We want a countertop coffee brewer for diners and small restaurants: the plumbed-in kind that brews straight into a glass decanter. Plan on 4,000 a year. Staff press one button and walk away, and a pot is ready within six minutes. We need six pots an hour from 15 °C mains water, with 90 to 96 °C water on the grounds. If the water is off, they should still be able to brew by pouring in a decanter of cold water. It has to keep three decanters hot at once, and give a cup of hot water for tea at any time without leaving the next pot short.

Customers keep their own decanters: 1.9 L, 165 mm across, 220 mm tall. The gap on the counter is 240 mm wide. The counter is 600 mm deep, and handles and the water connection have to fit on it too. Nobody should have to lift a full decanter down from a plate higher than 650 mm. One person installs it, so keep it under 15 kg empty. It plugs into a normal 120 V, 15 A socket (NEMA 5-15) with nothing else on the circuit. Cold water comes at 1.4 to 6.2 bar through a 1/4 in flare connection, 7/16-20 thread.

People will spill coffee on it and press the button twice. Neither may put water into the wiring. If it runs dry it has to cut its own heat, and water that has been in the machine must not get back into the mains.

**Design reasoning**

## What 15 A allows

The socket gives 1,800 W. Heating 1.9 L from 15 to 93 °C takes 1.9 × 4.19 × 78 = 620 kJ. Three warmers take 100 W each and the inlet valve 8 W. With 1,500 W for the coffee water that would be 1,808 W, or 15.07 A, so the tank heater has 1,400 W. A pot's worth of heat then takes 620 / 1.4 = 443 s, or 8.1 pots an hour before losses.

Other load cases:
- a full decanter on each warmer, 25 N
- a full brew chamber, 20 N
- a full tank, 55 N
- 6.2 bar in everything open to the mains, and 8 bar in the coil and faucet, where a relief valve sets the limit
- misuse: 100 N at the tip of the tea lever

## Choices that shape the machine

| Question | Chosen | Alternative | Why it loses |
|---|---|---|---|
| Heating the brew water | Stored hot water | Heat it as it flows | 1,400 W heats 4.3 mL/s, so a pot takes 7.4 min to pour |
| Moving hot water | Cold water displaces it by gravity | Pump | Adds a hot moving part; gravity also works for hand-poured water |
| Three decanters | One in front, two on top of the head | All on the counter | Abreast they need 495 mm; one behind another with a 150 mm tank, 645 mm |
| Tea water | Mains water through a coil in the tank | Tap on the tank | Tank water stands at about 454 mm and the faucet's axis at 477 mm; a draw would also leave the next pot short |

So a low base carries one warmer, a rear column holds the tank, and a head reaches forward over the decanter. The two top warmers are 167 mm apart, which leaves 2 mm between 165 mm decanters. The tank hangs from 164 to 464 mm above the counter, with the inlet valve below it. The tank therefore sets the column's height: the front decanter has 54 mm free above it.

## Displacement and the levels that make it work

The tank holds π × 0.742² × 2.99 dm = 5.2 L empty. Less the coil, the heater and the space under the lid, that is about 4.7 L of water, or 2.5 pots. Cold water falls from a basin in the head through a dip tube to the tank's bottom and stays there, being denser. Hot water leaves at the top through a brew tube to the spray disk.

Six 1.8 mm holes (15.3 mm²) under about 55 mm of head pass 15.3 × 0.62 × 1.04 m/s ≈ 10 mL/s, so a pot pours in a little over three minutes. The valve fills at 47 mL/s for 40 s, so the basin must store most of a pot. It holds about 1.9 L to its overflow.

The basin's floor at the drain is 7.5 mm above the brew tube's axis, so it empties. The tube then siphons until air reaches the outlet's mouth, 6 mm under the tank lid. That leaves about 98 mL of air for the 70 mL by which a new pot's water swells, so the head should not drip while reheating.

A second batch would overfill the decanter, and the spill could scald. So the button only starts the timer, which alone feeds the valve and ignores the button for the six minutes a pot may take. Water beyond one batch, such as a decanter poured in after a press, goes down a 20 mm stand-pipe through the head's floor into the brew chamber, outside the wiring space. With the basin at its brim, 9.5 mm above the pipe's edge, that takes about 1.8 × 0.063 × 0.0095^1.5 m³/s = 0.1 L/s. A faster pour onto a full basin can run over into the wiring, so the pipe's mouth must be widened or the guard sealed.

## Closing the tank

The tank is open to the air through a vent, so the lid only has to hold a soft gasket, squeezed from 4 to 3.5 mm. One strap over the lid carries a centre screw that pushes the lid down. The screw's head seats on the strap after 0.8 mm of spring, which limits the force. I estimate 610 to 750 N, to be tested.

## Tea faucet

The coil is 19 turns of 6.35 mm tube, about 90 mL. A spring holds a silicone cup on a 4.5 mm seat. Its force is 4.8 N/mm × 5.5 mm = 26.4 N. Supply pressure lifts with 0.62 × 28.3 mm² = 17.5 N even if it creeps under a 6 mm circle, so the margin is 1.5. The lever lifts the stem 2.3 mm. A 2.5 mm plate stiffens the head's face behind the faucet.

If the supply pressure failed, the coil's water could run back into the mains, so its cold feed has a double check valve, at some cost in flow. That shuts in 90 mL, which swells by 90 × 0.037 = 3.3 mL as it heats. The shut-off valve therefore carries a relief valve on the coil's side, set between 7 and 8 bar, with a hose to the basin. At 8 bar the faucet's spring still holds, with 26.4 N against 0.8 × 28.3 = 22.6 N.

## Warmers and spills

Each heater is squeezed between an enamelled plate and a sprung bracket by one nut. A dam 2 mm high surrounds each panel opening. A splash guard covers the basin around the pour-over opening.

## Pieces, materials, processes

Apart from its 1.2 mm bottom plate, the cabinet is 0.8 mm stainless: about 0.8 m² × 0.8 × 7.9 = 5 kg. Sheet of 1.2 mm would add 2.5 kg and use up most of the room under 15 kg.

| Pieces | Material | Process at 4,000 a year | What it asks |
|---|---|---|---|
| Front panel, top cover | 304 | Stamped, then press brake | Shallow dams, bends last |
| Other cabinet panels, small plates, strap, timer and thermostat brackets, clip | 304; bottom plate 430 | Laser, press brake | One thickness, bend reliefs |
| Tank | 304 | Four draws, two anneals | Round corners, flat flange |
| Tank lid, spray dome, retainer, disk | 304 | Blank, draw, pierce | Holes after forming |
| Warmer plates | DC01 steel, enamel | Blank, form, weld stud, enamel | Sloped walls |
| Warmer brackets | 304 | Stamping die | Simple bends |
| Chamber, basin, pour frame and lid | Polypropylene | Injection moulding | Walls near 2 mm, draft |
| Solenoid door; faucet handle | ABS V0; PA6-GF30 | Injection moulding | Draft |
| Elbows, seat cup | Silicone | Moulding | Cores that pull out |
| Lid gasket; spray gasket; decal | Silicone; silicone sponge; polycarbonate | Die cutting | Flat, wide webs |
| Coil, faucet and valve tubes | 304 | Tube bending | Straight ends |
| Dip, brew and vent tubes; spring; tank stand | 304 | Sawn; coiled; rolled and welded | Stock sizes; plain ring |
| Faucet body, spout, bonnet, stem | 304 | Turning, some milling and drilling | Thread reliefs |

Bought: heaters, thermostat, 110 °C limiter, solenoid valve, two check valves, shut-off valve with relief valve, timer, switches, lamp, fittings, hoses, cord and fasteners.

## Building from the head outwards

1. Weld spray head, strap studs and tank stand to the head tray; add the walls and rear panel.
2. Fit cord, fuse holder, timer, inlet valve, and the coil's check valve and hose.
3. Lower in the tank, then its lid with heater, coil and controls already mounted. Fit the strap.
4. Fit decal, faucet, switches, brew tube, basin, hoses and splash guard.
5. Close with the front panel and its warmer, the bottom plate, then the top cover and its two warmers.
6. Add the pour-over parts, spray disk and chamber.

## Verdict on each target

| Target | Verdict |
|---|---|
| 4,000 a year | Processes chosen for it; capacity and tool costs to be worked out |
| One button, or poured by hand | Met: timed valve; 124 × 44 mm opening |
| Pot in 6 min | Water about 3 min; dripping through grounds to be tested |
| Six pots an hour | 8.1 calculated; to be tested |
| 90 to 96 °C | Adjustable thermostat; to be tested |
| Three decanters | Places met; holding temperature to be tested |
| Tea at any time | Coil leaves tank water alone, but each 100 mL takes 0.1 × 4.19 × 78 = 33 kJ, cooling the tank by 1.7 °C; temperatures of the cup and the next pot to be tested |
| 240 mm wide | Met, 215 |
| 600 mm deep | Met: about 505 with the lever pulled and the inlet fitting; 95 left for the hose |
| Plates under 650 mm | Met, 566 |
| Under 15 kg | Estimated 11.6; to be weighed |
| 15 A | Met: heaters take 1,700 W and the valve 8 W while filling, 1,708 / 120 = 14.2 A, or 14.9 A with heaters 5% strong, the most the order may allow |
| 1.4 to 6.2 bar, flare inlet | Valves and hose rated 10 bar; flow at 1.4 bar, through the coil's check valve too, to be tested |
| No water in wiring | Open for a fast pour onto a full basin; otherwise dams, guard and overflow provided, to be tested |
| Cuts heat when dry | Open: limiter on the lid, to be tested; a low-water cut-out must be added |
| No backflow | Not yet shown: one double check valve guards the brew branch (no 25 mm air gap), another the tea coil; both must be specified to ASSE 1022 or 1024 |

Weak spots that stay open:
- The timer can't see the decanter. A press after the six minutes with a full pot still in place, or water poured in by hand on top of a batch, overfills the decanter, and the spill can scald. A full-pot sensor must block the timer, and the opening needs a warning.
- The first heating of a cold tank runs over into the decanter, so the instructions must call for an empty one.
- An empty tank takes 4.7 / 1.9 = 2.5 batches, which the timer keeps six minutes apart, and the heater is live as soon as the plug is in. The first filling must be poured in by hand before that, or the upper part of the heater runs dry. A low-water cut-out must be added.
- With a decanter on the front top warmer, the pour-over lid opens about 84° instead of 105°.
- At the end of tolerances the lid gasket may be squeezed only 7 to 9%; the strap's height needs closer limits.
- With the coil at 8 bar, the margin of the faucet's spring falls to 1.17; its load tolerance must be set to suit.
- Each refill of the coil sends up to 3.3 mL through the relief valve and the basin into the tank, and each cycle of the thermostat a little more. The tank's air has 98 − 70 = 28 mL to spare, so after eight cups, or a long idle spell, with no pot between, the head may drip. The tank needs more air space.
- There is no main switch and no tank drain; the buyer has yet to say whether to add them.

design.py (build123d, millimetres) builds the pieces and their assembly, and ends with product, the parts list, where each made piece names the folder of its shop programs. Its other words: bodies: what moves as one, the first standing still; joins: how the copies of a body hold; joints: a tree, each at 0 in the pose drawn; holds_by: the pair that keeps a setting, or hand, or load; stops: copies that meet at the end of a range; followers: pushed along until they touch; springs: their two ends; cables: drawn only; order: each copy with the way it comes from, and how far; show: about six seconds of the product at work; comes_out: pulls right out; in_place: wound, tied or threaded where it sits; carries: the load of its use; yearly: how many are made in a year; spec: the ratings, loads, sizes and flows of such a product. Part 1 of 3:

FILE: design.py
"""Commercial decanter coffee brewer: plumbed, 120 V, three warmers in line, pour-over opening, hot water faucet."""
import math
from itertools import pairwise

from build123d import *


# Cabinet: x from the middle, y from the front of the base, z from the counter
T, R = 0.8, 1  # stainless sheet, and its inner bend radius
WIDTH, DEPTH = 215, 435
BASE_Z, DECK_Z, COLUMN_Z, FLOOR_Z, TOP_Z = 13, 62, 436, 448, 564
COLUMN_Y, LEAN, COVE_R = 216, 3, 24  # the column's front at deck level
HEAD_W, FACE_Y, BACK_Y = 194, 26, 432
LIP, SKIRT, RAIL_X, RAIL_NOSE = 9, 20, 86.5, 7
RIB_W, RIB_Z, RIB_L = 88, 90, 345  # channel behind the column's front
LAP, BOTTOM_T = 14, 1.2  # flanges for spot welds and screws, bottom plate
PILOT, CLEAR = 2.7, 4.5  # holes for 3.5 tapping screws
FOOT_H, FEET = 10, [(x, y) for x in (-86, 86) for y in (32, 403)]
SIDE_SCREWS = [(100, y) for y in (40, 218, 395)]
TOE_SCREWS, LIP_SCREWS = [(-50, 8), (50, 8)], [(-60, 208), (60, 208)]
COVER_SCREWS = [(-70, TOP_Z - 12), (70, TOP_Z - 12)]
WIRE_HOLE, FILL_HOLE, HOSE_HOLE, GROMMET_D = (-76, 412), (79, 386), (75, 412), 20
CORD_AT, EARTH_AT, FUSE_AT, CORD_D, FUSE_HOLE = (-75, 50), (-35, 70), (-45, 105), 9.6, 12.7  # in the rear panel
FUSE_FLAT = 12  # across the flat of the 1/2 in D hole, which keeps the fuse holder from turning with its cap
BLOCK_AT, BLOCK_SCREWS = (-54, 500), [(-15, 0), (15, 0)]  # terminal block in the back of the head
PLUG_X, PLUG_Z, PLUG_D, PLUG_HOLE = -71.5, 343, 50, 44.5
TIMER_Y, TIMER_SCREW = 246, 21
DOOR_X, DOOR_Z, DOOR_HOLE, DOOR_T = 55, 95, (64, 76), 3
DOOR_SCREWS, VALVE_SCREWS = [(0, -46), (0, 46)], [(-19, 0), (19, 0)]

# Face of the head
DECAL_W, DECAL_Z, DECAL_T = 164, 546, 0.5
ROCKERS, ROCKER_CUT, ROCKER_TILT = [(k * 28, 475) for k in (-1, 0, 1)], (14, 28.6), 11  # 0.550 x 1.125 in cut-out
LIGHT_AT, BUTTON_AT, FAUCET_AT = (-69, 493), (-69, 470), (55, 477)
LIGHT_HOLE, BUTTON_HOLE, FAUCET_HOLE, STIFF_T = 12.7, 9.5, 11.4, 2.5

# Warmers, from the top of their panel
MAIN_WARMER_Y = 96
TOP_WARMER_YS = 190, 357
PLATE_UNDER = 2
PLATE = [(0, PLATE_UNDER), (54.5, PLATE_UNDER, 2), (60.5, 12, 2.5), (72, 0, 2), (74.5, 0)]
WARMER_HOLE, LOOP_R, LOOP_D = 120, 36, 6.35
DAM_D, DAM_H = 126, 2  # the panel is embossed round each hole, so that spills stay outside
BRACKET_L, BRACKET_W, BRACKET_STEP, BRACKET_HOLE = 160, 30, 38.4, 6.6
SPACER_D, SPACER_L = 12, 5  # the nut comes tight on it, with the bracket sprung against the element
BRACKET_Z = PLATE_UNDER - 1 - SPACER_L - T

# Pour-over opening
POUR_Y, FRAME, THROAT, GRID_PITCH, GRID_BAR = 74.5, (155, 75), (124, 44), 10, 1.6
FRAME_T, CURB, GRID_Z = 3, 1, 1.5
WALL, THROAT_H, TAB_L, BACKSTOP = 2, 15, 9.5, 7  # moulded walls, snap tabs, height of the lid's stop over its pins
FLAP_W, FLAP_L, FLAP_H, HINGE_Y, FLAP_OPEN, FLAP_BACK = 134, 55.5, 7, 28.5, 75, 105
HINGE_Z, LUG_X, LUG_T, PIN_D = FRAME_T + FLAP_H / 2, FLAP_W / 2 + 0.5, 5, 2.5
EYE_D = PIN_D - 0.1  # the lid is tight on its pins, and stays where it is put

# Brew chamber, from the underside of its rim
BREW_Y, CUP_R, CUP_FOOT_R, CUP_H, COLLAR_H = 104, 84.5, 73, 95, 9.7
RIM_X, RIM_Y, RIM_T, DRAIN_D = 94, 86.5, 2.5, 6
RIM_RISE = 5  # the rim's rear is a ramp, which leads it onto the rails
RIM = [(-RIM_Y, 0), (22, 0), (42, RIM_RISE), (RIM_Y, RIM_RISE)]
GRIP_TOP, GRIP_TIP, GRIP_W = (-110, COLLAR_H), (-131, -98), 28

# Spray head
DOME_H, DOME_HOLE = 10, 92
DOME = [(0, DOME_H), (33, DOME_H, 3), (44, 0, 3), (55, 0)]
RETAINER_R, RETAINER_H, EAR_Z, EAR_TURN, LATCH = 27, 8, -4.2, 28, 0.5
RETAINER = [(RETAINER_R, -RETAINER_H), (RETAINER_R, 0, 2), (0, 0)]
BAYONET = [(-4.5, -RETAINER_H), (4.5, -RETAINER_H), (4.5, EAR_Z - 1), (7.2, EAR_Z + LATCH), (8.2, EAR_Z + LATCH),  # an ear climbs the ramp and drops into the notch
           (8.2, EAR_Z), (16.4, EAR_Z), (16.4, EAR_Z + 1.3), (-4.5, EAR_Z + 1.3)]
DISK_R, DISK_T, SPRAY_R, SPRAY_D, SPRAY_HOLES, SPRAY_GASKET_H = 25.5, 0.6, 11.5, 1.8, 6, 4
EAR_R, EAR_W, EAR_DROP = 30.5, 8, 7  # the ears are turned down for finger and thumb
DISK = [(0, -4.5), (5, -4.5, 1.5), (8.5, -6, 1.5), (14, -6, 1.5), (20, 0, 1.5), (EAR_R, 0, 1.5), (EAR_R + 0.5, -EAR_DROP)]

# Tank, and what its lid carries, from the middle of the lid's top
TANK_Y, TANK_R, TANK_H, TANK_FLANGE, TANK_HOLE = 338, 75, 300, 84, 151.5
STAND_D, STAND_T, STAND_H = 160, 1.5, 15  # lifts the outlet's mouth over the spray head: each brew ends by siphoning off room for the water to swell
TANK = [(0, -TANK_H), (TANK_R, -TANK_H, 10), (TANK_R, 0, 3.2), (TANK_FLANGE, 0)]
LID_T, LID_DISH, PAD_D, SHEATH_D = 2, 8, 36, 8
GASKET_T, GASKET_SET, GASKET_D, GASKET_BORE = 4, 3.5, 162, 149  # 30 Shore A, snug on the lid's dish
LID = [(TANK_FLANGE, LID_DISH), (73, LID_DISH, 4), (71, 0, 4), (0, 0)]
FLANGE_Z = FLOOR_Z + T + STAND_H
LID_Z = FLANGE_Z + T + GASKET_SET + LID_T - LID_DISH
UN_7_16, UN_1_2, UN_PITCH = 11.11, 12.7, 1.27  # 7/16-20 and 1/2-20 threads
INLET, OUTLET, VENT, BULB, LIMITER = (-17, -24), (0, -42), (20, -24), (0, 34), (-47, 28)
GLANDS, SEAL_T, SEAL_SET = [(-22, 26), (22, 26)], 2, 1.6
COIL_R, COIL_LEAD, COIL_BEND, COIL_PITCH, COIL_TURNS, COIL_TOP = 44, 36, 26, 8, 19, -45
RISERS = [(COIL_R, -COIL_LEAD), (COIL_R, COIL_LEAD)]
TUBE_D, TUBE_WALL, TUBE_R, CREST_Z = 6.35, 0.9, 13, 514  # 1/4 in tube
SOCKET, CONE_D, CONE_L = 6, 8.1, 4  # SAE J514 flareless port for 1/4 in tube: 7/16-20, 24 degree seat
FITTING_AF, FITTING_TOP, FITTING_FOOT, NUT_GRIP = 16, 14, -11, 7.5
TIE_W, TIE_GAP = 24, 0.1  # the bar on the fittings' hexagons, and its gap for the braze
DIP_D, DIP_WALL, DIP_TOP, DIP_L = 19.05, 0.8, 16, 295
BREW_D, BREW_WALL, BREW_Z, ELBOW_D, ELBOW_BORE, ELBOW_REACH, ELBOW_HOLE = 9.53, 0.7, 476, 13.5, 8, 24, 12
AIR_H, NOZZLE_L = 6, 5  # the elbows' tails: the outlet's leaves 98 mL of air under the lid
VENT_D, VENT_WALL, VENT_L = 7, 0.7, 18
LID_HOLES = [(INLET, DIP_D + 0.15), (OUTLET, ELBOW_HOLE), (VENT, VENT_D + 0.15), (BULB, 10.3),
             *[(p, UN_1_2 + 0.3) for p in GLANDS], *[(p, UN_7_16 + 0.29) for p in RISERS]]
STRAP_T, STRAP_W, STRAP_H, STUD_X = 1.5, 21, 18, 89
POST_L, JACK_L = 37.5, 25  # lid and strap spring 0.8 under the centre screw, whose head then locks on the strap and limits the force
STRAP_Z = FLOOR_Z + T + 1 + POST_L + STRAP_T - LID_Z
STAT_Y, STAT_Z, STAT_SPAN, STAT_T = 60, 45, 28, 1.2
VALVE_PORT, RELIEF_Y = 22, 19  # the relief valve stands beside the shut-off valve, clear of its handle

# Basin
BASIN_W, BASIN_Y, BASIN_SLOPE, BASIN_Z, LEDGE_Z = 170, (44, 272), 22, 481.5, 549
RIM_W, SPIGOT_L, GUARD_Y = 175, 14, 30
TAB_YS, TAB_W, TAB_X = (125, 245), 14, 90.5  # basin and guard are screwed down by four tabs
BASIN_SCREWS = [(x, y) for x in (-TAB_X, TAB_X) for y in TAB_YS]
OVERFLOW, OVERFLOW_D, WEIR_Z = (-49, 153), 20, 541.5  # a stand-pipe leads all over one batch through the head's floor into the brew chamber
DRAIN, FILL, BREATHER, RELIEF = (INLET[0], BASIN_Z + 9.9), (62, 545.5), (VENT[0], 547), (41, 547)  # fill, vent and relief open above the weir
SPIGOTS = [(DRAIN, 19, 15), (FILL, 10.5, 7.5), (BREATHER, 7.2, 4.5), (RELIEF, 7.2, 4.5)]  # the wide fill port lets its jet fall on the middle of the floor
INLET_D, INLET_BORE, INLET_FOOT, FILL_OD, VENT_OD = 24, 18, 3, 13.5, 9.5

# Faucet: z from the face of the head along its axis, y up
FAUCET_D, FAUCET_L, SHANK_L, SPOUT_AT, FLAT, FLATS = 22, 36, 24, 22, 10, (16, 29)
SPOUT_FLAT, SPOUT_BORE, SPIGOT_D, SPIGOT_H = 17, 6.5, 8.5, 2.4
SEAT, SEAT_D, ROOM_D, BONNET_M, THREAD_AT = 16, 4.5, 14, 18, 30.5
SHOULDER, NOSE_AT = 27.5, 29  # the bonnet's nose clamps the seat cup's flange on the body's shoulder
BONNET_AF, BONNET_D, BONNET_TOP, CLIP_AT, CLIP_Y, CLIP_TOP = 22, 24.4, 43, 44.8, -19, 10
BONNET_BORE, BONNET_FLOOR, STEM_D, COLLAR_AT, SPOUT_M, SPOUT_END = 13, 40.5, 5, 27.5, 14, -26
SPRING_D, SPRING_WIRE, SPRING_FREE = 9.2, 1.1, 18.5
LEVER_W, LEVER_T, LEVER_TIP, PULL = 12, 9, (-28, 35), 29
PIVOT, HEEL, HEEL_R = 5.8, 10, 2  # shut, the heel is clear of the bonnet, so that the spring alone seats the cup
LIFT = HEEL_R + (HEEL - HEEL_R) * math.sin(math.radians(PULL)) + (LEVER_T / 2 - HEEL_R) * math.cos(math.radians(PULL)) - PIVOT

UP, DOWN = (Align.CENTER, Align.CENTER, Align.MIN), (Align.CENTER, Align.CENTER, Align.MAX)
CUT = Mode.SUBTRACT
INNER = HEAD_W / 2 - T
COVER_Z = TOP_Z - T
STOP_Y = BREW_Y + RIM_Y
DOME_Z = FLOOR_Z + T + DOME_H


def column_y(z):
    return COLUMN_Y + (z - DECK_Z) * math.tan(math.radians(LEAN))


def route(points, radii, close=False):
    """A wire through the points, each corner rounded by its radius."""
    points, turns = [Vector(p) for p in points], []
    for k, (p, r) in enumerate(zip(points, radii)):
        a, b = (points[k - 1] - p).normalized(), (points[(k + 1) % len(points)] - p).normalized()
        half = math.radians(a.get_angle(b) / 2)
        turns.append([p + a * r / math.tan(half), p + (a + b).normalized() * r * (1 / math.sin(half) - 1), p + b * r / math.tan(half)] if r else [p])
    arcs = [Edge.make_three_point_arc(*turn) for turn in turns if len(turn) > 1]
    return Wire(arcs + [Edge.make_line(a[-1], b[0]) for a, b in pairwise(turns + turns[:close])])


def outline(points):
    """A face through the corners (u, v) or (u, v, radius)."""
    return Face(route([p[:2] for p in points], [(*p, 0)[2] for p in points], close=True))


def skins(points, t, r=R):
    """Both skins of a wall that lies left of the points; a third number is a corner's inner radius."""
    ways = [(Vector(b[:2]) - Vector(a[:2])).normalized() for a, b in pairwise(points)]
    near, far = [], []
    for p, a, b in zip(points, [ways[0], *ways], [*ways, ways[-1]]):
        q = Vector(p[:2]) + Vector(-a.Y - b.Y, a.X + b.X) * (t / (1 + a.dot(b)))
        inner, left = (*p, r)[2], a.cross(b).Z > 0
        near.append((*p[:2], 0 if a is b else inner + t * left))
        far.append((q.X, q.Y, 0 if a is b else inner + t * (not left)))
    return near, far


def section(points, t=T, r=R):
    near, far = skins(points, t, r)
    return near + far[::-1]


def prism(points, plane, start, end):
    return Solid.extrude(plane.offset(start) * outline(points), plane.z_dir * (end - start))


def turned(points):
    return Solid.revolve(Plane.XZ * outline(points), 360, Axis.Z)


def flange(a, b, up, high, t=T, r=R):
    """Bends a flange up from the edge a to b of the sheet in hand, which lies to the left; its ends are relieved."""
    way, zone = Vector(b) - Vector(a), r + 1.6 * t
    plane = Plane(a, x_dir=Vector(up).cross(way), z_dir=way)
    add(prism([(-1, -1), (zone, -1), (zone, t), (-1, t)], plane, -1.25 * t, way.length + 1.25 * t), mode=CUT)
    add(prism(section([(0, high), (0, 0), (zone, 0)], t, r), plane, 0, way.length))


def holes(plane, spots, d, reach=3):
    """Cuts round holes in the piece in hand, to both sides of the plane."""
    add([Solid.make_cylinder(d / 2, 2 * reach, plane.offset(-reach)).moved(Location(plane.x_dir * u + plane.y_dir * v)) for u, v in spots], mode=CUT)


def warmer_holes(ys, z):
    """Opens the panel in hand, whose top lies at z, and raises a dam round each hole."""
    top = [(DAM_D / 2 + DAM_H, 0), (DAM_D / 2, DAM_H), (WARMER_HOLE / 2, DAM_H)]
    holes(Plane.XY.offset(z), [(0, y) for y in ys], DAM_D + 2 * DAM_H)
    with Locations([(0, y, z) for y in ys]):
        add(turned(top + [(r, h - T) for r, h in top[::-1]]))


def bends(points, r):
    with BuildLine() as path:
        FilletPolyline(points, radius=r)
    return path.wire()


def pipe(path, d, bore=0):
    with BuildPart() as tube:
        with BuildSketch(Plane(path @ 0, z_dir=path % 0)):
            Circle(d / 2)
            if bore:
                Circle(bore / 2, mode=CUT)
        sweep(path=path)
    return tube.part


def hexagon(af, start, end):
    return prism([(af / 3 ** 0.5 * math.sin(k * math.pi / 3), af / 3 ** 0.5 * math.cos(k * math.pi / 3)) for k in range(6)], Plane.XY, start, end)


def control_holes(play=0):
    with BuildSketch() as cuts:
        with Locations(ROCKERS):
            Rectangle(ROCKER_CUT[0] + play, ROCKER_CUT[1] + 2 * play)
        for at, d in ((LIGHT_AT, LIGHT_HOLE), (BUTTON_AT, BUTTON_HOLE), (FAUCET_AT, FAUCET_HOLE)):
            with Locations(at):
                Circle(d / 2 + play)
    return cuts.sketch


# ---------------------------------------------------------------- cabinet

def make_left_side():
    deck, toe, ledge = DECK_Z - T, LAP + 2, WIDTH / 2 - RAIL_X
    back = T / math.cos(math.radians(LEAN))
    slant = [(column_y(z) + back, z) for z in (deck, DECK_Z + COVE_R + 2, COLUMN_Z - 5, COLUMN_Z)]
    with BuildPart() as side:
        add(prism([(toe, BASE_Z), (DEPTH, BASE_Z), (DEPTH, COLUMN_Z), slant[3], (*slant[0], COVE_R + T),
                   (T, deck, R), (T, BASE_Z + T, R), (toe, BASE_Z + T)], Plane.YZ, 0, T))
        for a, b, high in (((toe, BASE_Z), (DEPTH, BASE_Z), LAP + 1), ((DEPTH, COLUMN_Z), slant[3], ledge),
                           (slant[2], slant[1], 12), ((COLUMN_Y - COVE_R - 2, deck), (5, deck), 12)):
            flange((0, *a), (0, *b), (1, 0, 0), high)
        holes(Plane.XY.offset(BASE_Z), [(WIDTH / 2 - x, y) for x, y in SIDE_SCREWS], PILOT)
    return side.part


def make_right_side():
    return mirror(make_left_side(), Plane.YZ)


def make_rear_panel():
    x, wide, low, high = WIDTH / 2 - T, INNER - 0.5, BASE_Z + T + R, COLUMN_Z - T - R
    with BuildPart() as panel:
        add(prism([(-x, low), (x, low), (x, high), (-x, high)], Plane.XZ, 0, T))
        flange((x, 0, low), (x, 0, high), (0, -1, 0), LAP)
        flange((-x, 0, high), (-x, 0, low), (0, -1, 0), LAP)
        tongue = [(RAIL_X - 1, high), (RAIL_X - 1, COLUMN_Z + 1.5), (wide, COLUMN_Z + 1.5), (wide, FLOOR_Z)]  # closes the gap under the head
        add(prism(tongue + [(-u, z) for u, z in tongue[::-1]], Plane.XZ, 0, T))
        flange((wide, 0, FLOOR_Z), (-wide, 0, FLOOR_Z), (0, -1, 0), 10)
        with BuildSketch(Plane.XZ):
            with Locations((DOOR_X, DOOR_Z)):
                RectangleRounded(*DOOR_HOLE, 2)
                with Locations(DOOR_SCREWS):
                    Circle(PILOT / 2)
            with Locations(CORD_AT):
                add(cord_hole(0))
            with Locations(FUSE_AT):
                Circle(FUSE_HOLE / 2)
                with Locations((FUSE_FLAT, 0)):
                    Rectangle(FUSE_HOLE, FUSE_HOLE, mode=CUT)
            with Locations((0, 380)), GridLocations(12, 40, 13, 2):  # the tank's heat leaves the column here
                SlotOverall(30, 4, rotation=90)
        extrude(amount=T, mode=CUT)
    return panel.part


def cord_hole(play):
    with BuildSketch() as hole:  # 5/8 in, with two flats, for a strain relief bushing
        Circle(15.9 / 2 - play)
        Rectangle(20, 14.3 - 2 * play, mode=Mode.INTERSECT)
    return hole.sketch


def plug_plane():
    return Plane((PLUG_X, column_y(PLUG_Z), PLUG_Z), x_dir=(1, 0, 0), z_dir=(0, -1, math.tan(math.radians(LEAN))))


def make_front_panel():
    lip = FLOOR_Z - T
    shape = [(STOP_Y + T, COLUMN_Z + 1.5), (STOP_Y + T, lip), (column_y(lip), lip), (COLUMN_Y, DECK_Z, COVE_R), (0, DECK_Z), (0, BASE_Z), (LAP + 1, BASE_Z)]
    with BuildPart() as panel:
        add(prism(section(shape), Plane.YZ, -WIDTH / 2, WIDTH / 2))
        for s in (-1, 1):  # its top enters the head, with a slot for each rail
            notch = [(WIDTH, COLUMN_Z - 0.5), (RAIL_X - 1, COLUMN_Z - 0.5), (RAIL_X - 1, COLUMN_Z + 1.5), (INNER - 0.5, COLUMN_Z + 1.5), (INNER - 0.5, FLOOR_Z + 1), (WIDTH, FLOOR_Z + 1)]
            add(prism([(s * x, z) for x, z in notch], Plane.XZ, -BACK_Y, 0), mode=CUT)
        warmer_holes([MAIN_WARMER_Y], DECK_Z)
        holes(Plane.XY.offset(BASE_Z), TOE_SCREWS, PILOT)
        holes(Plane.XY.offset(FLOOR_Z), LIP_SCREWS, CLEAR)
        holes(plug_plane(), [(0, 0)], PLUG_HOLE)
    return panel.part


def make_panel_rib():
    x = RIB_W / 2
    with BuildPart() as rib:
        add(prism(section([(-x, LAP), (-x, 0), (x, 0), (x, LAP)]), Plane.XY, 0, RIB_L))
    return rib.part


def bottom_screws():
    return [(s * x, y) for x, y in SIDE_SCREWS for s in (-1, 1)] + TOE_SCREWS


def make_bottom_plate():
    with BuildPart() as plate:
        with BuildSketch():
            with Locations((0, DEPTH / 2)):
                RectangleRounded(WIDTH - 3, DEPTH - 3, 4)
            with Locations((0, TANK_Y)), GridLocations(0, 14, 1, 6):
                SlotOverall(70, 4, mode=CUT)
        extrude(amount=-BOTTOM_T)
        holes(Plane.XY, bottom_screws(), CLEAR)
        holes(Plane.XY, FEET, 9)
    return plate.part

def make_head_tray():
    x, face, back = INNER, TOP_Z - FLOOR_Z, COVER_Z - T - R - FLOOR_Z
    with BuildPart() as tray:
        add(prism(section([(FACE_Y + LIP, face), (FACE_Y, face), (FACE_Y, 0), (BACK_Y, 0), (BACK_Y, back)]), Plane.YZ, -x, x))
        for s in (1, -1):
            flange(*[(s * x, y, 0) for y in (FACE_Y + LAP + 4, BACK_Y - LAP - 4)][::s], (0, 0, 1), LAP)
            flange(*[(s * x, FACE_Y, z) for z in (face - 5, 5)][::s], (0, 1, 0), LAP)
            flange(*[(s * x, BACK_Y, z) for z in (5, back - 5)][::s], (0, -1, 0), LAP)
        with BuildSketch(Plane.XZ.offset(-FACE_Y)):
            with Locations((0, -FLOOR_Z)):
                add(control_holes())
        extrude(amount=-T, mode=CUT)
        with BuildSketch(Plane.XZ.offset(-BACK_Y)):  # vents
            with Locations((0, 82)), GridLocations(12, 0, 9, 1):
                SlotOverall(20, 3, rotation=90)
        extrude(amount=T, mode=CUT)
        holes(Plane.XZ.offset(-BACK_Y), [(u, z - FLOOR_Z) for u, z in COVER_SCREWS], PILOT)
        holes(Plane.XZ.offset(-BACK_Y), [(BLOCK_AT[0] + u, BLOCK_AT[1] + v - FLOOR_Z) for u, v in BLOCK_SCREWS], CLEAR)
        holes(Plane.XY, [(0, TANK_Y)], TANK_HOLE)
        holes(Plane.XY, [(0, BREW_Y)], DOME_HOLE)
        holes(Plane.XY, [OVERFLOW], OVERFLOW_D + 6.5)
        holes(Plane.XY, [WIRE_HOLE, FILL_HOLE, HOSE_HOLE], GROMMET_D)
        holes(Plane.XY, LIP_SCREWS, PILOT)
    return tray.part

def make_left_cheek():
    rail, top, step, edge = HEAD_W / 2 - RAIL_X, COVER_Z - T, FACE_Y + LIP, R + T + 0.5
    with BuildPart() as cheek:
        add(prism([(FACE_Y, COLUMN_Z), (BACK_Y, COLUMN_Z), (BACK_Y, top - R - T), (BACK_Y - 3, top - R - T), (BACK_Y - 3, top),
                   (step, top), (step, TOP_Z), (FACE_Y, TOP_Z, R)], Plane.YZ, 0, T))
        flange((0, FACE_Y, COLUMN_Z), (0, BACK_Y, COLUMN_Z), (1, 0, 0), rail)  # the chamber's rail, and the foot on the column
        flange((0, BACK_Y - 3, top), (0, step + 1.25 * T, top), (1, 0, 0), LIP)
        with Locations((0, TANK_Y, top), *[(0, y + 3, top) for y in TAB_YS]):  # let the tank strap and the basin's tabs pass
            Box(3 * LIP, STRAP_W + 6, 2 * (R + T), mode=CUT)
        add(prism([(edge, FACE_Y), (edge, FACE_Y - RAIL_NOSE + 5, 3), (rail, FACE_Y - RAIL_NOSE - 2, 2.5), (rail, FACE_Y)], Plane.XY, COLUMN_Z, COLUMN_Z + T))
    return cheek.part


def make_right_cheek():
    return mirror(make_left_cheek(), Plane.YZ)


def make_top_cover():
    x, front, back, tongue = HEAD_W / 2 + T + 0.4, FACE_Y + LIP + 0.3, BACK_Y + T, RAIL_X - 2
    with BuildPart() as cover:
        add(prism([(-x, back), (-x, front), (-tongue, front), (-tongue, GUARD_Y + 1.5, 2), (tongue, GUARD_Y + 1.5, 2), (tongue, front), (x, front), (x, back)], Plane.XY, -T, 0))
        flange((x, back, 0), (x, front, 0), (0, 0, -1), SKIRT)
        flange((-x, front, 0), (-x, back, 0), (0, 0, -1), SKIRT)
        flange((5 - x, back, 0), (x - 5, back, 0), (0, 0, -1), SKIRT)
        fillet(cover.edges().filter_by(Axis.X).group_by(Axis.Z)[0].group_by(Axis.Y)[0], 8)
        with BuildSketch():
            with Locations((0, POUR_Y)):
                RectangleRounded(THROAT[0] + 2 * WALL + 0.6, THROAT[1] + 2 * WALL + 0.6, 6)
        extrude(amount=-T, mode=CUT)
        warmer_holes(TOP_WARMER_YS, 0)
        holes(Plane.XZ.offset(-back), [(u, z - COVER_Z) for u, z in COVER_SCREWS], CLEAR)
    return cover.part


def make_decal():
    x, low = DECAL_W / 2, FLOOR_Z + R + T
    with BuildPart() as decal:
        with BuildSketch():
            add(outline([(-x, low, 0.5), (x, low, 0.5), (x, DECAL_Z, 6), (-x, DECAL_Z, 6)]))
            add(control_holes(0.6), mode=CUT)
        extrude(amount=-DECAL_T)
    return decal.part


def make_faucet_plate():  # stiffens the face behind the faucet
    with BuildPart() as plate:
        with BuildSketch():
            with Locations((0, (FLOOR_Z + TOP_Z) / 2 - FAUCET_AT[1])):
                RectangleRounded(36, TOP_Z - FLOOR_Z - 6, 3)
            Circle(FAUCET_HOLE / 2, mode=CUT)
        extrude(amount=-STIFF_T)
    return plate.part


def make_ledge():
    half = (TAB_YS[1] - TAB_YS[0]) / 2
    with BuildPart() as ledge:
        add(prism(section([(0, -LAP), (0, 0), (BASIN_W / 2 + 0.5 - INNER, 0)]), Plane.XZ, -half - 15, half + 15))
        holes(Plane.XY, [(TAB_X - INNER, s * half) for s in (-1, 1)], PILOT)
    return ledge.part


def basin_rim(front, corner):
    back = BASIN_Y[1] + 2
    with BuildSketch() as rim:
        add(outline([(-RIM_W / 2, front, corner), (RIM_W / 2, front, corner), (RIM_W / 2, back, 8), (-RIM_W / 2, back, 8)]))
        with Locations([(0, y) for y in TAB_YS]):
            RectangleRounded(2 * TAB_X + 9.5, TAB_W, 3)
        with Locations(BASIN_SCREWS):
            Circle(CLEAR / 2, mode=CUT)
    return rim.sketch


def make_splash_guard():  # covers the basin, and keeps what drips from the cover's front lap off the switches
    x = RIM_W / 2 - 4
    with BuildPart() as guard:
        with BuildSketch():
            add(basin_rim(GUARD_Y, 1.5))
            with Locations((0, POUR_Y)):
                RectangleRounded(THROAT[0] + 8, THROAT[1] + 8, 8, mode=CUT)
        extrude(amount=T)
        flange((-x, GUARD_Y, 0), (x, GUARD_Y, 0), (0, 0, 1), 8)
    return guard.part


def make_timer_bracket():  # its free leg shields the timer from the tank
    x, z = -WIDTH / 2 + T - PLUG_X, TIMER_SCREW + 7
    with BuildPart() as bracket:
        add(prism(section([(x, 20), (x, 0), (24, 0), (24, 27)]), Plane.XY, -z, z))
        holes(Plane.XZ, [(0, 0)], 30)
        holes(Plane.XZ, [(0, -TIMER_SCREW), (0, TIMER_SCREW)], CLEAR)
    return bracket.part


def make_solenoid_door():
    with BuildPart() as door:
        with BuildSketch():
            RectangleRounded(DOOR_HOLE[0] + 14, DOOR_HOLE[1] + 30, 5)
        extrude(amount=DOOR_T)
        with BuildSketch():  # the rim that enters the rear panel
            RectangleRounded(DOOR_HOLE[0] - 0.6, DOOR_HOLE[1] - 0.6, 3)
            RectangleRounded(DOOR_HOLE[0] - 3.6, DOOR_HOLE[1] - 3.6, 1.5, mode=CUT)
        extrude(amount=-2.5)
        holes(Plane.XY, DOOR_SCREWS + VALVE_SCREWS, CLEAR)
        holes(Plane.XY, [(0, 0)], 26)
    return door.part


# ---------------------------------------------------------------- warmers and pour-over opening

def make_warmer_plate():
    with BuildPart() as plate:
        add(turned(section(PLATE)))
    return plate.part


def make_warmer_bracket():
    half = [(BRACKET_STEP, BRACKET_Z), (BRACKET_STEP + BRACKET_Z / -2, -2 * T), (BRACKET_L / 2, -2 * T)]
    with BuildPart() as bracket:
        add(prism(section([(-x, z) for x, z in half[::-1]] + half), Plane.XZ, -BRACKET_W / 2, BRACKET_W / 2))
        holes(Plane.XY.offset(BRACKET_Z), [(0, 0)], BRACKET_HOLE)
    return bracket.part


def make_pour_frame():
    (w, d), r, lean = THROAT, FLAP_H / 2, math.radians(FLAP_BACK - 90)
    x, catch, stop = w / 2 + WALL, -T - 0.25, HINGE_Y + r / math.cos(lean) + BACKSTOP * math.tan(lean)
    with BuildPart() as frame:
        with BuildSketch():
            RectangleRounded(*FRAME, 7)
        extrude(amount=FRAME_T)
        fillet(frame.edges().group_by(Axis.Z)[-1], 1)
        with BuildSketch() as curb:
            RectangleRounded(w + 2 * WALL, d + 2 * WALL, 4 + WALL)
        extrude(amount=FRAME_T + CURB)
        extrude(curb.sketch, amount=-THROAT_H, taper=1)
        with BuildSketch(Plane.XY.offset(GRID_Z)) as mouth:
            RectangleRounded(w, d, 4)
        extrude(amount=-THROAT_H - GRID_Z, taper=-1, mode=CUT)
        extrude(mouth.sketch, amount=FRAME_T, taper=-1, mode=CUT)
        with BuildSketch(Plane.XY.offset(GRID_Z)):  # the grid
            for angle in (-45, 45):
                with Locations(Rot(0, 0, angle)), GridLocations(GRID_PITCH, 0, 13, 1):
                    Rectangle(GRID_BAR, 2 * w)
            RectangleRounded(w + WALL, d + WALL, 5, mode=Mode.INTERSECT)
        extrude(amount=FRAME_T + CURB - GRID_Z)
        with BuildSketch(Plane.YZ):  # slits free a snap tab in each end of the throat
            add(outline([(-9, 0), (9, 0), (9, -TAB_L), (8, -TAB_L), (8, catch), (-8, catch), (-8, -TAB_L), (-9, -TAB_L)]))
        extrude(amount=w, both=True, mode=CUT)
        for s in (-1, 1):
            add(prism([(s * (x - 1), catch), (s * (x + 1.1), catch), (s * (x + 1.1), -1.7), (s * (x - 0.3), -7), (s * (x - 1), -7)], Plane.XZ, -8, 8))
            add(prism([(HINGE_Y - r - 0.5, 1), (HINGE_Y + r + 0.5, 1), (HINGE_Y + r - 0.5, HINGE_Z + r, 2.5), (HINGE_Y - r + 0.5, HINGE_Z + r, 2.5)], Plane.YZ, s * LUG_X, s * (LUG_X + LUG_T)))
        add(prism([(stop - 0.2, 1), (FRAME[1] / 2 - 0.2, 1), (FRAME[1] / 2 - 0.4, HINGE_Z + BACKSTOP, 1), (stop, HINGE_Z + BACKSTOP)], Plane.YZ, -58, 58))  # the open lid leans on it
        holes(Plane.YZ, [(HINGE_Y, HINGE_Z)], PIN_D - 0.05, FRAME[0])
    return frame.part


def make_pour_lid():
    h, x, tail = FLAP_H / 2, FLAP_W / 2, 3
    with BuildPart() as lid:
        with BuildSketch(Plane.XY.offset(-h)):
            add(outline([(-x, -FLAP_L, 5), (x, -FLAP_L, 5), (x, tail + 1), (-x, tail + 1)]))
        extrude(amount=FLAP_H, taper=0.6)
        add(prism([(-FLAP_L, -h), (-5, -h), (-3.5, 0.4 - h), (tail, 0.4 - h, 2.9), (tail, h, 2.9), (-FLAP_L, h)], Plane.YZ, -FLAP_W, FLAP_W), mode=Mode.INTERSECT)
        with BuildSketch(Plane.XY.offset(-h)):
            with Locations((0, (WALL - FLAP_L - 2.8) / 2)):
                RectangleRounded(FLAP_W - 2 * WALL, FLAP_L - WALL - 2.8, 3)
            with Locations((0, 4)):
                Rectangle(FLAP_W - 12, 9.6)
        extrude(amount=FLAP_H - WALL, taper=1, mode=CUT)
        with BuildSketch(Plane.XY.offset(h)):  # finger tab
            with Locations((0, 3 - FLAP_L)):
                RectangleRounded(22, WALL, 0.8)
        extrude(amount=6, taper=1)
        for s in (-1, 1):
            holes(Plane.YZ.offset(s * x), [(0, 0)], EYE_D, 5)
    return lid.part


# ---------------------------------------------------------------- brew chamber and spray head

def cup_wall():
    return [(DRAIN_D / 2, -CUP_H - 3), (CUP_FOOT_R, -CUP_H, 6), (CUP_R, 0)]


def make_brew_chamber():
    (top_y, top_z), (tip_y, tip_z), w = GRIP_TOP, GRIP_TIP, GRIP_W / 2
    with BuildPart() as grip:
        add(prism([(-CUP_R + 3.5, top_z), (top_y, top_z), (tip_y, tip_z), (tip_y + 11, tip_z + 1, 5), (top_y + 10, -19, 10), (-CUP_R + 6, -19)], Plane.YZ, -w, w))
        with BuildSketch(Plane.XY.offset(top_z)):
            Polygon((w, -70), (-w, -70), (-w, top_y), (4 - w, tip_y - 2), (w - 4, tip_y - 2), (w, top_y), align=None)
        extrude(amount=tip_z - top_z - 1, taper=0.6, mode=Mode.INTERSECT)
    with BuildPart() as hollow:  # the handle is cored from below
        add(prism([(-CUP_R - 0.3, top_z - 2.5), (top_y + 2.1, top_z - 2.5), (tip_y + 2.3, tip_z - 1), (-70, tip_z - 1), (-70, -1), (-CUP_R - 0.1, -1)], Plane.YZ, -w, w))
        with BuildSketch(Plane.XY.offset(top_z)):
            Polygon((w - 2.8, -70), (2.8 - w, -70), (2.8 - w, top_y), (8.2 - w, tip_y - 2), (w - 8.2, tip_y - 2), (w - 2.8, top_y), align=None)
        extrude(amount=tip_z - top_z - 2, taper=-0.6, mode=Mode.INTERSECT)
    with BuildPart() as rim:
        add(prism([(x * sx, y * sy, 6) for sx, sy, way in ((1, 1, 1), (-1, 1, -1), (-1, -1, 1), (1, -1, -1)) for x, y in ((RIM_X, 38), (36, RIM_Y))[::way]], Plane.XY, 0, COLLAR_H))
        add(prism(RIM + [(y, z + RIM_T) for y, z in RIM[::-1]], Plane.YZ, -WIDTH, WIDTH), mode=Mode.INTERSECT)
    outer, inner = skins(cup_wall(), WALL)
    floor = [(DRAIN_D / 2, inner[0][1]), inner[1], (CUP_R - WALL, 0), (CUP_R - WALL + 0.2, COLLAR_H)]
    with BuildPart() as chamber:
        add(grip.part)
        add(rim.part)
        add(hollow.part, mode=CUT)
        add(turned([(0, outer[0][1]), *outer, (CUP_R, RIM_RISE + 1), (CUP_R - 0.15, COLLAR_H), (0, COLLAR_H)]))
        add(turned([(0, -CUP_H - 4), (DRAIN_D / 2, -CUP_H - 4), *floor, (0, COLLAR_H)]), mode=CUT)
        with PolarLocations(0, 8):  # ribs keep the filter off the floor
            add(prism([(8, -CUP_H - 1.8), (58, 0.3 - CUP_H), (57, 4.1 - CUP_H), (9, 2.1 - CUP_H)], Plane.XZ, -0.7, 0.7))
    return chamber.part


def make_dome():
    with BuildPart() as dome:
        add(turned(section(DOME)))
        holes(Plane.XY.offset(DOME_H), [(0, 0)], ELBOW_HOLE)
    return dome.part


def make_spray_retainer():
    with BuildPart() as retainer:
        add(turned(section(RETAINER)))
        holes(Plane.XY, [(0, 0)], ELBOW_HOLE)
        with PolarLocations(0, 2):
            add(prism(BAYONET, Plane.YZ, 0, 2 * RETAINER_R), mode=CUT)
    return retainer.part


def make_spray_gasket():  # drawn free: the latched disk squeezes it from 4 to 2.8
    with BuildPart() as gasket:
        Cylinder(DISK_R, SPRAY_GASKET_H, align=UP)
        Hole(DISK_R - 4)
    return gasket.part


def spray_spots():
    return [(SPRAY_R * math.cos(2 * math.pi * k / SPRAY_HOLES), SPRAY_R * math.sin(2 * math.pi * k / SPRAY_HOLES)) for k in range(SPRAY_HOLES)]


def make_spray_disk():
    with BuildPart() as disk:
        add(turned(section(DISK, DISK_T)))
        with BuildSketch():
            Circle(DISK_R)
            Rectangle(3 * EAR_R, EAR_W)
        extrude(amount=2 * EAR_DROP, both=True, mode=Mode.INTERSECT)
        holes(Plane.XY, spray_spots(), SPRAY_D, 8)
    return disk.part


# ---------------------------------------------------------------- tank and water passages

def make_tank():
    with BuildPart() as tank:
        add(turned(section(TANK)))
    return tank.part


def make_tank_lid():
    with BuildPart() as lid:
        add(turned(section(LID, LID_T)))
        for spot, d in LID_HOLES:
            holes(Plane.XY, [spot], d)
    return lid.part


def make_ring(outer, bore, high):
    with BuildPart() as ring:
        Cylinder(outer / 2, high, align=UP)
        Hole(bore / 2)
    return ring.part


def make_tank_stand():
    return make_ring(STAND_D, STAND_D - 2 * STAND_T, STAND_H)


def make_lid_gasket():
    return make_ring(GASKET_D, GASKET_BORE, GASKET_T)


def make_lid_pad():  # spreads the centre screw's force
    with BuildPart() as pad:
        Cylinder(PAD_D / 2, STIFF_T, align=UP)
    return pad.part


def make_vent_tube():
    return make_ring(VENT_D, VENT_D - 2 * VENT_WALL, VENT_L)


def make_strap():
    w, end = STRAP_W / 2, STUD_X + 6
    with BuildPart() as strap:
        add(prism(section([(w, -STRAP_H), (w, 0), (-w, 0), (-w, -STRAP_H)], STRAP_T, STRAP_T), Plane.YZ, -end, end))
        for s in (-1, 1):
            add(prism([(s * 40, -STRAP_H), (s * end, -STRAP_H), (s * end, -12)], Plane.XZ, -w, w), mode=CUT)
        holes(Plane.XY, [(-STUD_X, 0), (STUD_X, 0)], 4.5)
        holes(Plane.XY, [(0, 0)], 6.4)
    return strap.part


def make_thermostat_bracket():
    with BuildPart() as bracket:
        add(prism(section([(-15, 0), (0, 0), (0, STAT_Z + 8)], STAT_T, 1.5), Plane.YZ, -20, 20))
        with BuildSketch(Plane.XZ):
            with Locations((0, STAT_Z + 6)):
                SlotCenterToCenter(12, 10, rotation=90)
        extrude(amount=STAT_T, mode=CUT)
        holes(Plane.XZ, [(-STAT_SPAN / 2, STAT_Z), (STAT_SPAN / 2, STAT_Z)], 4.5)
    return bracket.part


def make_dip_tube():
    return make_ring(DIP_D, DIP_D - 2 * DIP_WALL, DIP_L)


def brew_length():
    return TANK_Y + OUTLET[1] - BREW_Y - ELBOW_REACH


def make_brew_tube():
    return make_ring(BREW_D, BREW_D - 2 * BREW_WALL, brew_length())


def coil_ends():
    bottom, top = COIL_TOP - COIL_PITCH * COIL_TURNS, FITTING_FOOT + SOCKET
    return [(*RISERS[0], top), (*RISERS[0], COIL_TOP), (COIL_R, 0, COIL_TOP)], [(COIL_R, 0, bottom), (*RISERS[1], bottom), (*RISERS[1], top)]


def make_coil():
    first, last = coil_ends()
    with BuildLine() as path:
        FilletPolyline(first, radius=COIL_BEND)
        for k in range(COIL_TURNS):
            Helix(COIL_PITCH, COIL_PITCH, COIL_R, center=(0, 0, COIL_TOP - (k + 1) * COIL_PITCH), lefthand=True)
        FilletPolyline(last, radius=COIL_BEND)
    return pipe(path.wire(), TUBE_D, TUBE_D - 2 * TUBE_WALL)


def make_coil_tie():  # keys each fitting to the other, so that neither turns when its nuts are tightened
    with BuildPart() as tie:
        with BuildSketch():
            SlotCenterToCenter(2 * COIL_LEAD, TIE_W, rotation=90)
            with Locations((0, -COIL_LEAD), (0, COIL_LEAD)):
                RegularPolygon(FITTING_AF / 2 + TIE_GAP, 6, major_radius=False, rotation=30, mode=CUT)
        extrude(amount=STIFF_T)
    return tie.part


def faucet_route():
    (x, y), z, crest = RISERS[0], FAUCET_AT[1] - LID_Z, CREST_Z - LID_Z
    end = FACE_Y - DECAL_T + SHANK_L - SOCKET - TANK_Y
    return [(x, y, FITTING_TOP - SOCKET), (x, y, crest), (x + 37, y, crest), (x + 37, y, z), (FAUCET_AT[0], end + 50, z), (FAUCET_AT[0], end, z)]


def valve_plane():
    at = Vector(HOSE_HOLE[0], HOSE_HOLE[1] - TANK_Y, CREST_Z - LID_Z)
    return Plane(at, x_dir=Vector(*RISERS[1], at.Z) - at, z_dir=(0, 0, 1))


def valve_route():
    return [(*RISERS[1], FITTING_TOP - SOCKET), (*RISERS[1], CREST_Z - LID_Z), tuple(valve_plane().from_local_coords((VALVE_PORT - SOCKET, 0, 0)))]


def make_faucet_tube():
    return pipe(bends(faucet_route(), TUBE_R), TUBE_D, TUBE_D - 2 * TUBE_WALL)


def make_valve_tube():
    return pipe(bends(valve_route(), TUBE_R), TUBE_D, TUBE_D - 2 * TUBE_WALL)


def knee(d, drop, reach):
    """Two round legs from the origin, down and toward -y, with a ball at the corner."""
    with BuildPart() as legs:
        Cylinder(d / 2, drop, align=DOWN)
        Cylinder(d / 2, reach, rotation=(90, 0, 0), align=UP)
        with BuildSketch():
            Circle(d / 2)
            Rectangle(d, d, align=(Align.CENTER, Align.MIN), mode=Mode.INTERSECT)
        revolve(axis=Axis.X, revolution_arc=90)
    return legs.part

def make_elbow(rise, sheet, tail):
    with BuildPart() as elbow:
        add(knee(ELBOW_D, rise, ELBOW_REACH))
        neck, under = ELBOW_HOLE / 2 + 0.35, -rise - sheet  # the groove snaps into the sheet
        add(turned([(0, 2 - rise), (8.5, 2 - rise), (8.5, -rise), (neck, -rise), (neck, under), (neck + 0.45, under), (neck - 1, under - tail), (0, under - tail)]))
        add(knee(ELBOW_BORE, tail + 1 - under, ELBOW_REACH), mode=CUT)
        holes(Plane.XZ.offset(ELBOW_REACH), [(0, 0)], BREW_D - 0.8, ELBOW_REACH / 2)
    return elbow.part


def make_outlet_elbow():
    return make_elbow(BREW_Z - LID_Z, LID_T, AIR_H)


def make_sprayer_elbow():
    return make_elbow(BREW_Z - DOME_Z - T, 2 * T, NOZZLE_L)


def make_inlet_elbow():
    legs = DRAIN[1] - LID_Z - INLET_FOOT, TANK_Y + INLET[1] - BASIN_Y[1] - 1
    with BuildPart() as elbow:
        add(knee(INLET_D, *legs))
        add(knee(INLET_BORE, *legs), mode=CUT)
    return elbow.part

def basin_body(inset):
    """The basin from its rim at z = 0 down to a floor that falls 1 degree to the rear."""
    (front, back), x, low = BASIN_Y, BASIN_W / 2 - inset, BASIN_Z - LEDGE_Z + inset
    with BuildPart() as body:
        add(prism([(front + inset * 1.06, WALL), (front + BASIN_SLOPE + inset * 0.7, low + (back - front - BASIN_SLOPE) * math.tan(math.radians(1))),
                   (back - inset - 1.25, low), (back - inset, WALL)], Plane.YZ, -x, x))
        add(prism([(-x, WALL), (1.25 - x, low), (x - 1.25, low), (x, WALL)], Plane.XZ, -back, -front), mode=Mode.INTERSECT)
        fillet([e for e in body.edges() if abs((e % 0).Z) > 0.5], 14 - inset)
        fillet(body.faces().sort_by(Axis.Z)[0].edges(), 5 - inset)
    return body.part


def stand_pipe():
    """The overflow's section, with its draft."""
    r, top, floor, foot = OVERFLOW_D / 2, WEIR_Z - LEDGE_Z, BASIN_Z + 3 - LEDGE_Z, FLOOR_Z - LEDGE_Z
    return [(r, top), (r + 1.7, foot), (r + 2.8, foot), (r + 3.5, floor), (r + 2.4, top)]


def make_basin():
    front, back = BASIN_Y
    with BuildPart() as basin:
        extrude(basin_rim(front - 2, 8), amount=WALL)
        add(basin_body(0))
        for (x, z), d, _ in SPIGOTS:
            add(Solid.make_cone(d / 2 + 0.2, d / 2 - 0.1, SPIGOT_L + 6, Plane((x, back - 6, z - LEDGE_Z), z_dir=(0, 1, 0))))
        add(basin_body(WALL), mode=CUT)
        for (x, z), _, bore in SPIGOTS:
            add(Solid.make_cone(bore / 2, bore / 2 + 0.25, SPIGOT_L + 6.5, Plane((x, back - 6.5, z - LEDGE_Z), z_dir=(0, 1, 0))), mode=CUT)
        holes(Plane.XY, [OVERFLOW], OVERFLOW_D + 3, LEDGE_Z - FLOOR_Z)
        with Locations(OVERFLOW):
            add(turned(stand_pipe()))
    return basin.part


# ---------------------------------------------------------------- faucet

def faucet_profile():
    r, shank, m, end, socket = FAUCET_D / 2, UN_7_16 / 2, BONNET_M / 2, -SHANK_L, (TUBE_D + 0.05) / 2
    return [(CONE_D / 2, end), (shank - 0.8, end), (shank, end + 0.8), (shank, -2.5), (shank - 0.9, -2.5), (shank - 0.9, 0), (r, 0), (r, FAUCET_L),
            (m, FAUCET_L), (m, NOSE_AT), (m - 0.5, NOSE_AT), (m - 0.5, SHOULDER), (ROOM_D / 2, SHOULDER), (ROOM_D / 2, SEAT),
            (SEAT_D / 2, SEAT), (SEAT_D / 2, end + SOCKET), (socket, end + SOCKET), (socket, end + CONE_L)]


def make_faucet_body():
    with BuildPart() as body:
        add(turned(faucet_profile()))
        with BuildSketch(Plane.XZ):  # wrench flats, with the cutter's run-out
            with Locations([(s * (FLAT + 5), sum(FLATS) / 2) for s in (-1, 1)]):
                RectangleRounded(10, FLATS[1] - FLATS[0], 4)
        extrude(amount=FAUCET_D, both=True, mode=CUT)
        with Locations((0, -FLAT - 2, SPOUT_AT)):
            Box(FAUCET_D, 4, SPOUT_FLAT, mode=CUT)
        holes(Plane.XZ.offset(FLAT), [(0, SPOUT_AT)], SPIGOT_D, FLAT)
    return body.part


def spout_profile():
    clip, end, m, spigot, bore = CLIP_Y + T + FLAT, SPOUT_END + FLAT, SPOUT_M / 2, SPIGOT_D / 2 - 0.04, SPOUT_BORE / 2
    return [(bore, SPIGOT_H), (bore, end), (m - 0.7, end), (m, end + 0.7), (m, clip - 2), (m - 0.75, clip - 2), (m - 0.75, clip), (9, clip), (9, clip + 3.5),
            (8, clip + 3.5), (8, 0), (spigot, 0), (spigot, SPIGOT_H)]


def make_spout():
    with BuildPart() as spout:
        add(turned(spout_profile()))
    return spout.part


def bonnet_profile():
    m, r, hole = BONNET_M / 2, BONNET_D / 2, STEM_D / 2 + 0.1
    return [(BONNET_BORE / 2, NOSE_AT), (m - 0.7, NOSE_AT), (m - 0.7, THREAD_AT - 0.7), (m, THREAD_AT), (m, FAUCET_L - 2), (m - 0.7, FAUCET_L - 2), (m - 0.7, FAUCET_L),
            (r, FAUCET_L), (r, BONNET_TOP - 1), (r - 1, BONNET_TOP), (hole, BONNET_TOP), (hole, BONNET_FLOOR), (BONNET_BORE / 2, BONNET_FLOOR)]


def make_bonnet():
    with BuildPart() as bonnet:
        add(turned(bonnet_profile()))
        add(hexagon(BONNET_AF, 0, BONNET_TOP), mode=Mode.INTERSECT)
    return bonnet.part


def stem_profile():
    knob, stop, end = SEAT + 3, BONNET_FLOOR - LIFT, BONNET_TOP + PIVOT + LEVER_T / 2 - 0.5
    return [(0, knob), (1.8, knob), (2.5, knob + 0.7), (2.5, knob + 2), (1.8, knob + 2), (1.8, COLLAR_AT - 1.5), (4.6, COLLAR_AT - 1.5), (4.6, COLLAR_AT),
            (3.3, COLLAR_AT), (3.3, stop), (STEM_D / 2, stop), (STEM_D / 2, end - 0.3), (STEM_D / 2 - 0.3, end), (0, end)]


def make_stem():
    with BuildPart() as stem:
        add(turned(stem_profile()))
        holes(Plane.YZ, [(0, BONNET_TOP + PIVOT)], PIN_D)
    return stem.part


def make_seat_cup():  # a bell diaphragm: its flat end seals the seat, its shoulder flexes, and its clamped flange keeps the spring dry
    nose, rim, under, top = SEAT - 0.45, BONNET_M / 2 - 0.7, SHOULDER - 0.2, NOSE_AT + 0.2
    with BuildPart() as cup:
        add(turned([(0, nose), (3.2, nose, 0.5), (4.2, SEAT + 2), (4.2, 22.8, 1), (6.6, 25.6, 2), (6.6, under), (rim, under), (rim, top),
                    (5.6, top), (5.6, 26, 1), (3.7, 23.8), (1.8, 23.8), *stem_profile()[4::-1]]))
    return cup.part


def make_spring():
    return make_ring(SPRING_D, SPRING_D - 2 * SPRING_WIRE, BONNET_FLOOR - COLLAR_AT)


def lever_side():
    """The handle's side (y, z) about its pin."""
    (z, y), h = LEVER_TIP, LEVER_T / 2
    return [(-HEEL, -h, HEEL_R), (4, -h), (10, -PIVOT), (15, -PIVOT), (y - 2.6, z - 1.2), (y, z + 1.2), (15.5, h, 4), (-HEEL, h, 2)]


def lever_hollow():  # the blade is cored from behind
    w, top = STEM_D / 2 + 0.2, LEVER_T / 2 - 3.8
    with BuildPart() as hollow:
        with BuildSketch(Plane.XY.offset(top)):
            Polygon((-w, 6.8), (w, 6.8), (w, 11), (7, 29), (-7, 29), (-w, 11), align=None)
        extrude(amount=-30, taper=-0.6)
        add(prism([(6.8, top), (13.4, top, 2), (29, -24.4), (29, -28), (6.8, -28)], Plane.YZ, -10, 10), mode=Mode.INTERSECT)
    return hollow.part


def make_faucet_handle():
    w, h, (z, y) = LEVER_W / 2, LEVER_T / 2, LEVER_TIP
    with BuildPart() as handle:
        with BuildSketch(Plane.XY.offset(h)):
            Polygon((-w, -HEEL - 1), (w, -HEEL - 1), (w, 11), (11.5, y + 1), (-11.5, y + 1), (-w, 11), align=None)
        extrude(amount=z - h - 2, taper=-0.6)
        add(prism(lever_side(), Plane.YZ, -20, 20), mode=Mode.INTERSECT)
        with BuildSketch(Plane.XY.offset(-PIVOT)):  # the fork for the stem
            with Locations((0, -3)):
                Rectangle(STEM_D + 0.4, 20)
        extrude(amount=PIVOT + h, taper=-0.6, mode=CUT)
        add(lever_hollow(), mode=CUT)
        holes(Plane.YZ, [(0, 0)], PIN_D + 0.2, LEVER_W)
    return handle.part


def make_faucet_clip():  # holds the handle upright; the bonnet's corners pass at any angle
    x, slot = BONNET_D / 2 + T + 0.3, LEVER_W / 2 + 0.6
    with BuildPart() as clip:
        add(prism([(-x, CLIP_Y), (x, CLIP_Y), (x, CLIP_TOP), (slot, CLIP_TOP, 1), (slot, -HEEL - 2, 2), (-slot, -HEEL - 2, 2), (-slot, CLIP_TOP, 1), (-x, CLIP_TOP)], Plane.XY, CLIP_AT - T, CLIP_AT))
        flange((x, CLIP_Y, CLIP_AT), (-x, CLIP_Y, CLIP_AT), (0, 0, -1), CLIP_AT - SPOUT_AT + 12)
        flange((x, CLIP_TOP, CLIP_AT), (x, CLIP_Y + 4.5, CLIP_AT), (0, 0, -1), 8)
        flange((-x, CLIP_Y + 4.5, CLIP_AT), (-x, CLIP_TOP, CLIP_AT), (0, 0, -1), 8)
        fillet(clip.edges().filter_by(Axis.Y).group_by(Axis.Z)[0], 11)
        holes(Plane.XZ.offset(-CLIP_Y), [(0, SPOUT_AT)], SPOUT_M + 0.3)
    return clip.part


# ---------------------------------------------------------------- bought parts

def make_screw(d, length, head, high, point=0):
    with BuildPart() as screw:
        add(turned([(0, -length), (d / 10 if point else d * 0.38, -length), (d / 2, (point or d * 0.12) - length), (d / 2, 0), (head / 2, 0), (head / 2, high, high * 0.55), (0, high)]))
        with Locations((0, 0, high), Location((0, 0, high), (0, 0, 90))):
            Box(d, d / 4, high, mode=CUT)
    return screw.part


def make_nut(d, af, high):
    with BuildPart() as nut:
        add(hexagon(af, 0, high))
        Hole(d / 2)
    return nut.part


def make_stud(d, length):
    return turned([(0, 0), (d / 2 + 0.75, 0), (d / 2 + 0.75, 1), (d / 2, 1), (d / 2, length), (0, length)])


def make_grooved_pin(length):
    r, ridge, end = PIN_D / 2, PIN_D / 2 + 0.05, length / 2 - 0.3
    return turned([(0, 0), (r, 0), (r, 0.3), (ridge, 0.6), (ridge, end - 0.3), (r, end), (r, length), (0, length)])


def make_spring_pin(length):  # ISO 8752, as fitted
    with BuildPart() as pin:
        add(make_ring(PIN_D, PIN_D - 1, length))
        with Locations((0, -PIN_D / 2, 0)):
            Box(0.3, PIN_D, length, align=UP, mode=CUT)
    return pin.part


def make_ear_clamp(hose):
    with BuildPart() as clamp:
        Cylinder(hose / 2 + 0.2, 5)
        with Locations((hose / 2 + 0.5, 0, 0)):
            Box(4, 4, 5)
        Hole(hose / 2 - 0.3)
    return clamp.part


def make_earth_tab():
    with BuildPart() as tab:
        Box(8, 8, 0.8, align=UP)
        tabs([(0, 3.6, 9.8)])
    return tab.part


def make_foot():
    with BuildPart() as foot:
        add(turned([(0, 0), (11, 0), (11, 4, 1.5), (6, 6), (3, 6), (3, FOOT_H + 20), (0, FOOT_H + 20)]))
        add(hexagon(11, 5, FOOT_H))
    return foot.part


def make_rivet_nut():
    return turned([(3.6, -1.5), (6.5, -1.5), (6.5, 0), (4.5, 0), (4.5, 10.5), (3, 10.5), (3, 4), (3.6, 4)])


def make_grommet():
    r = GROMMET_D / 2
    return turned([(7.5, -2, 1), (r + 2, -2, 1), (r + 2, 0), (r, 0), (r, T), (r + 2, T), (r + 2, T + 2, 1), (7.5, T + 2, 1)])
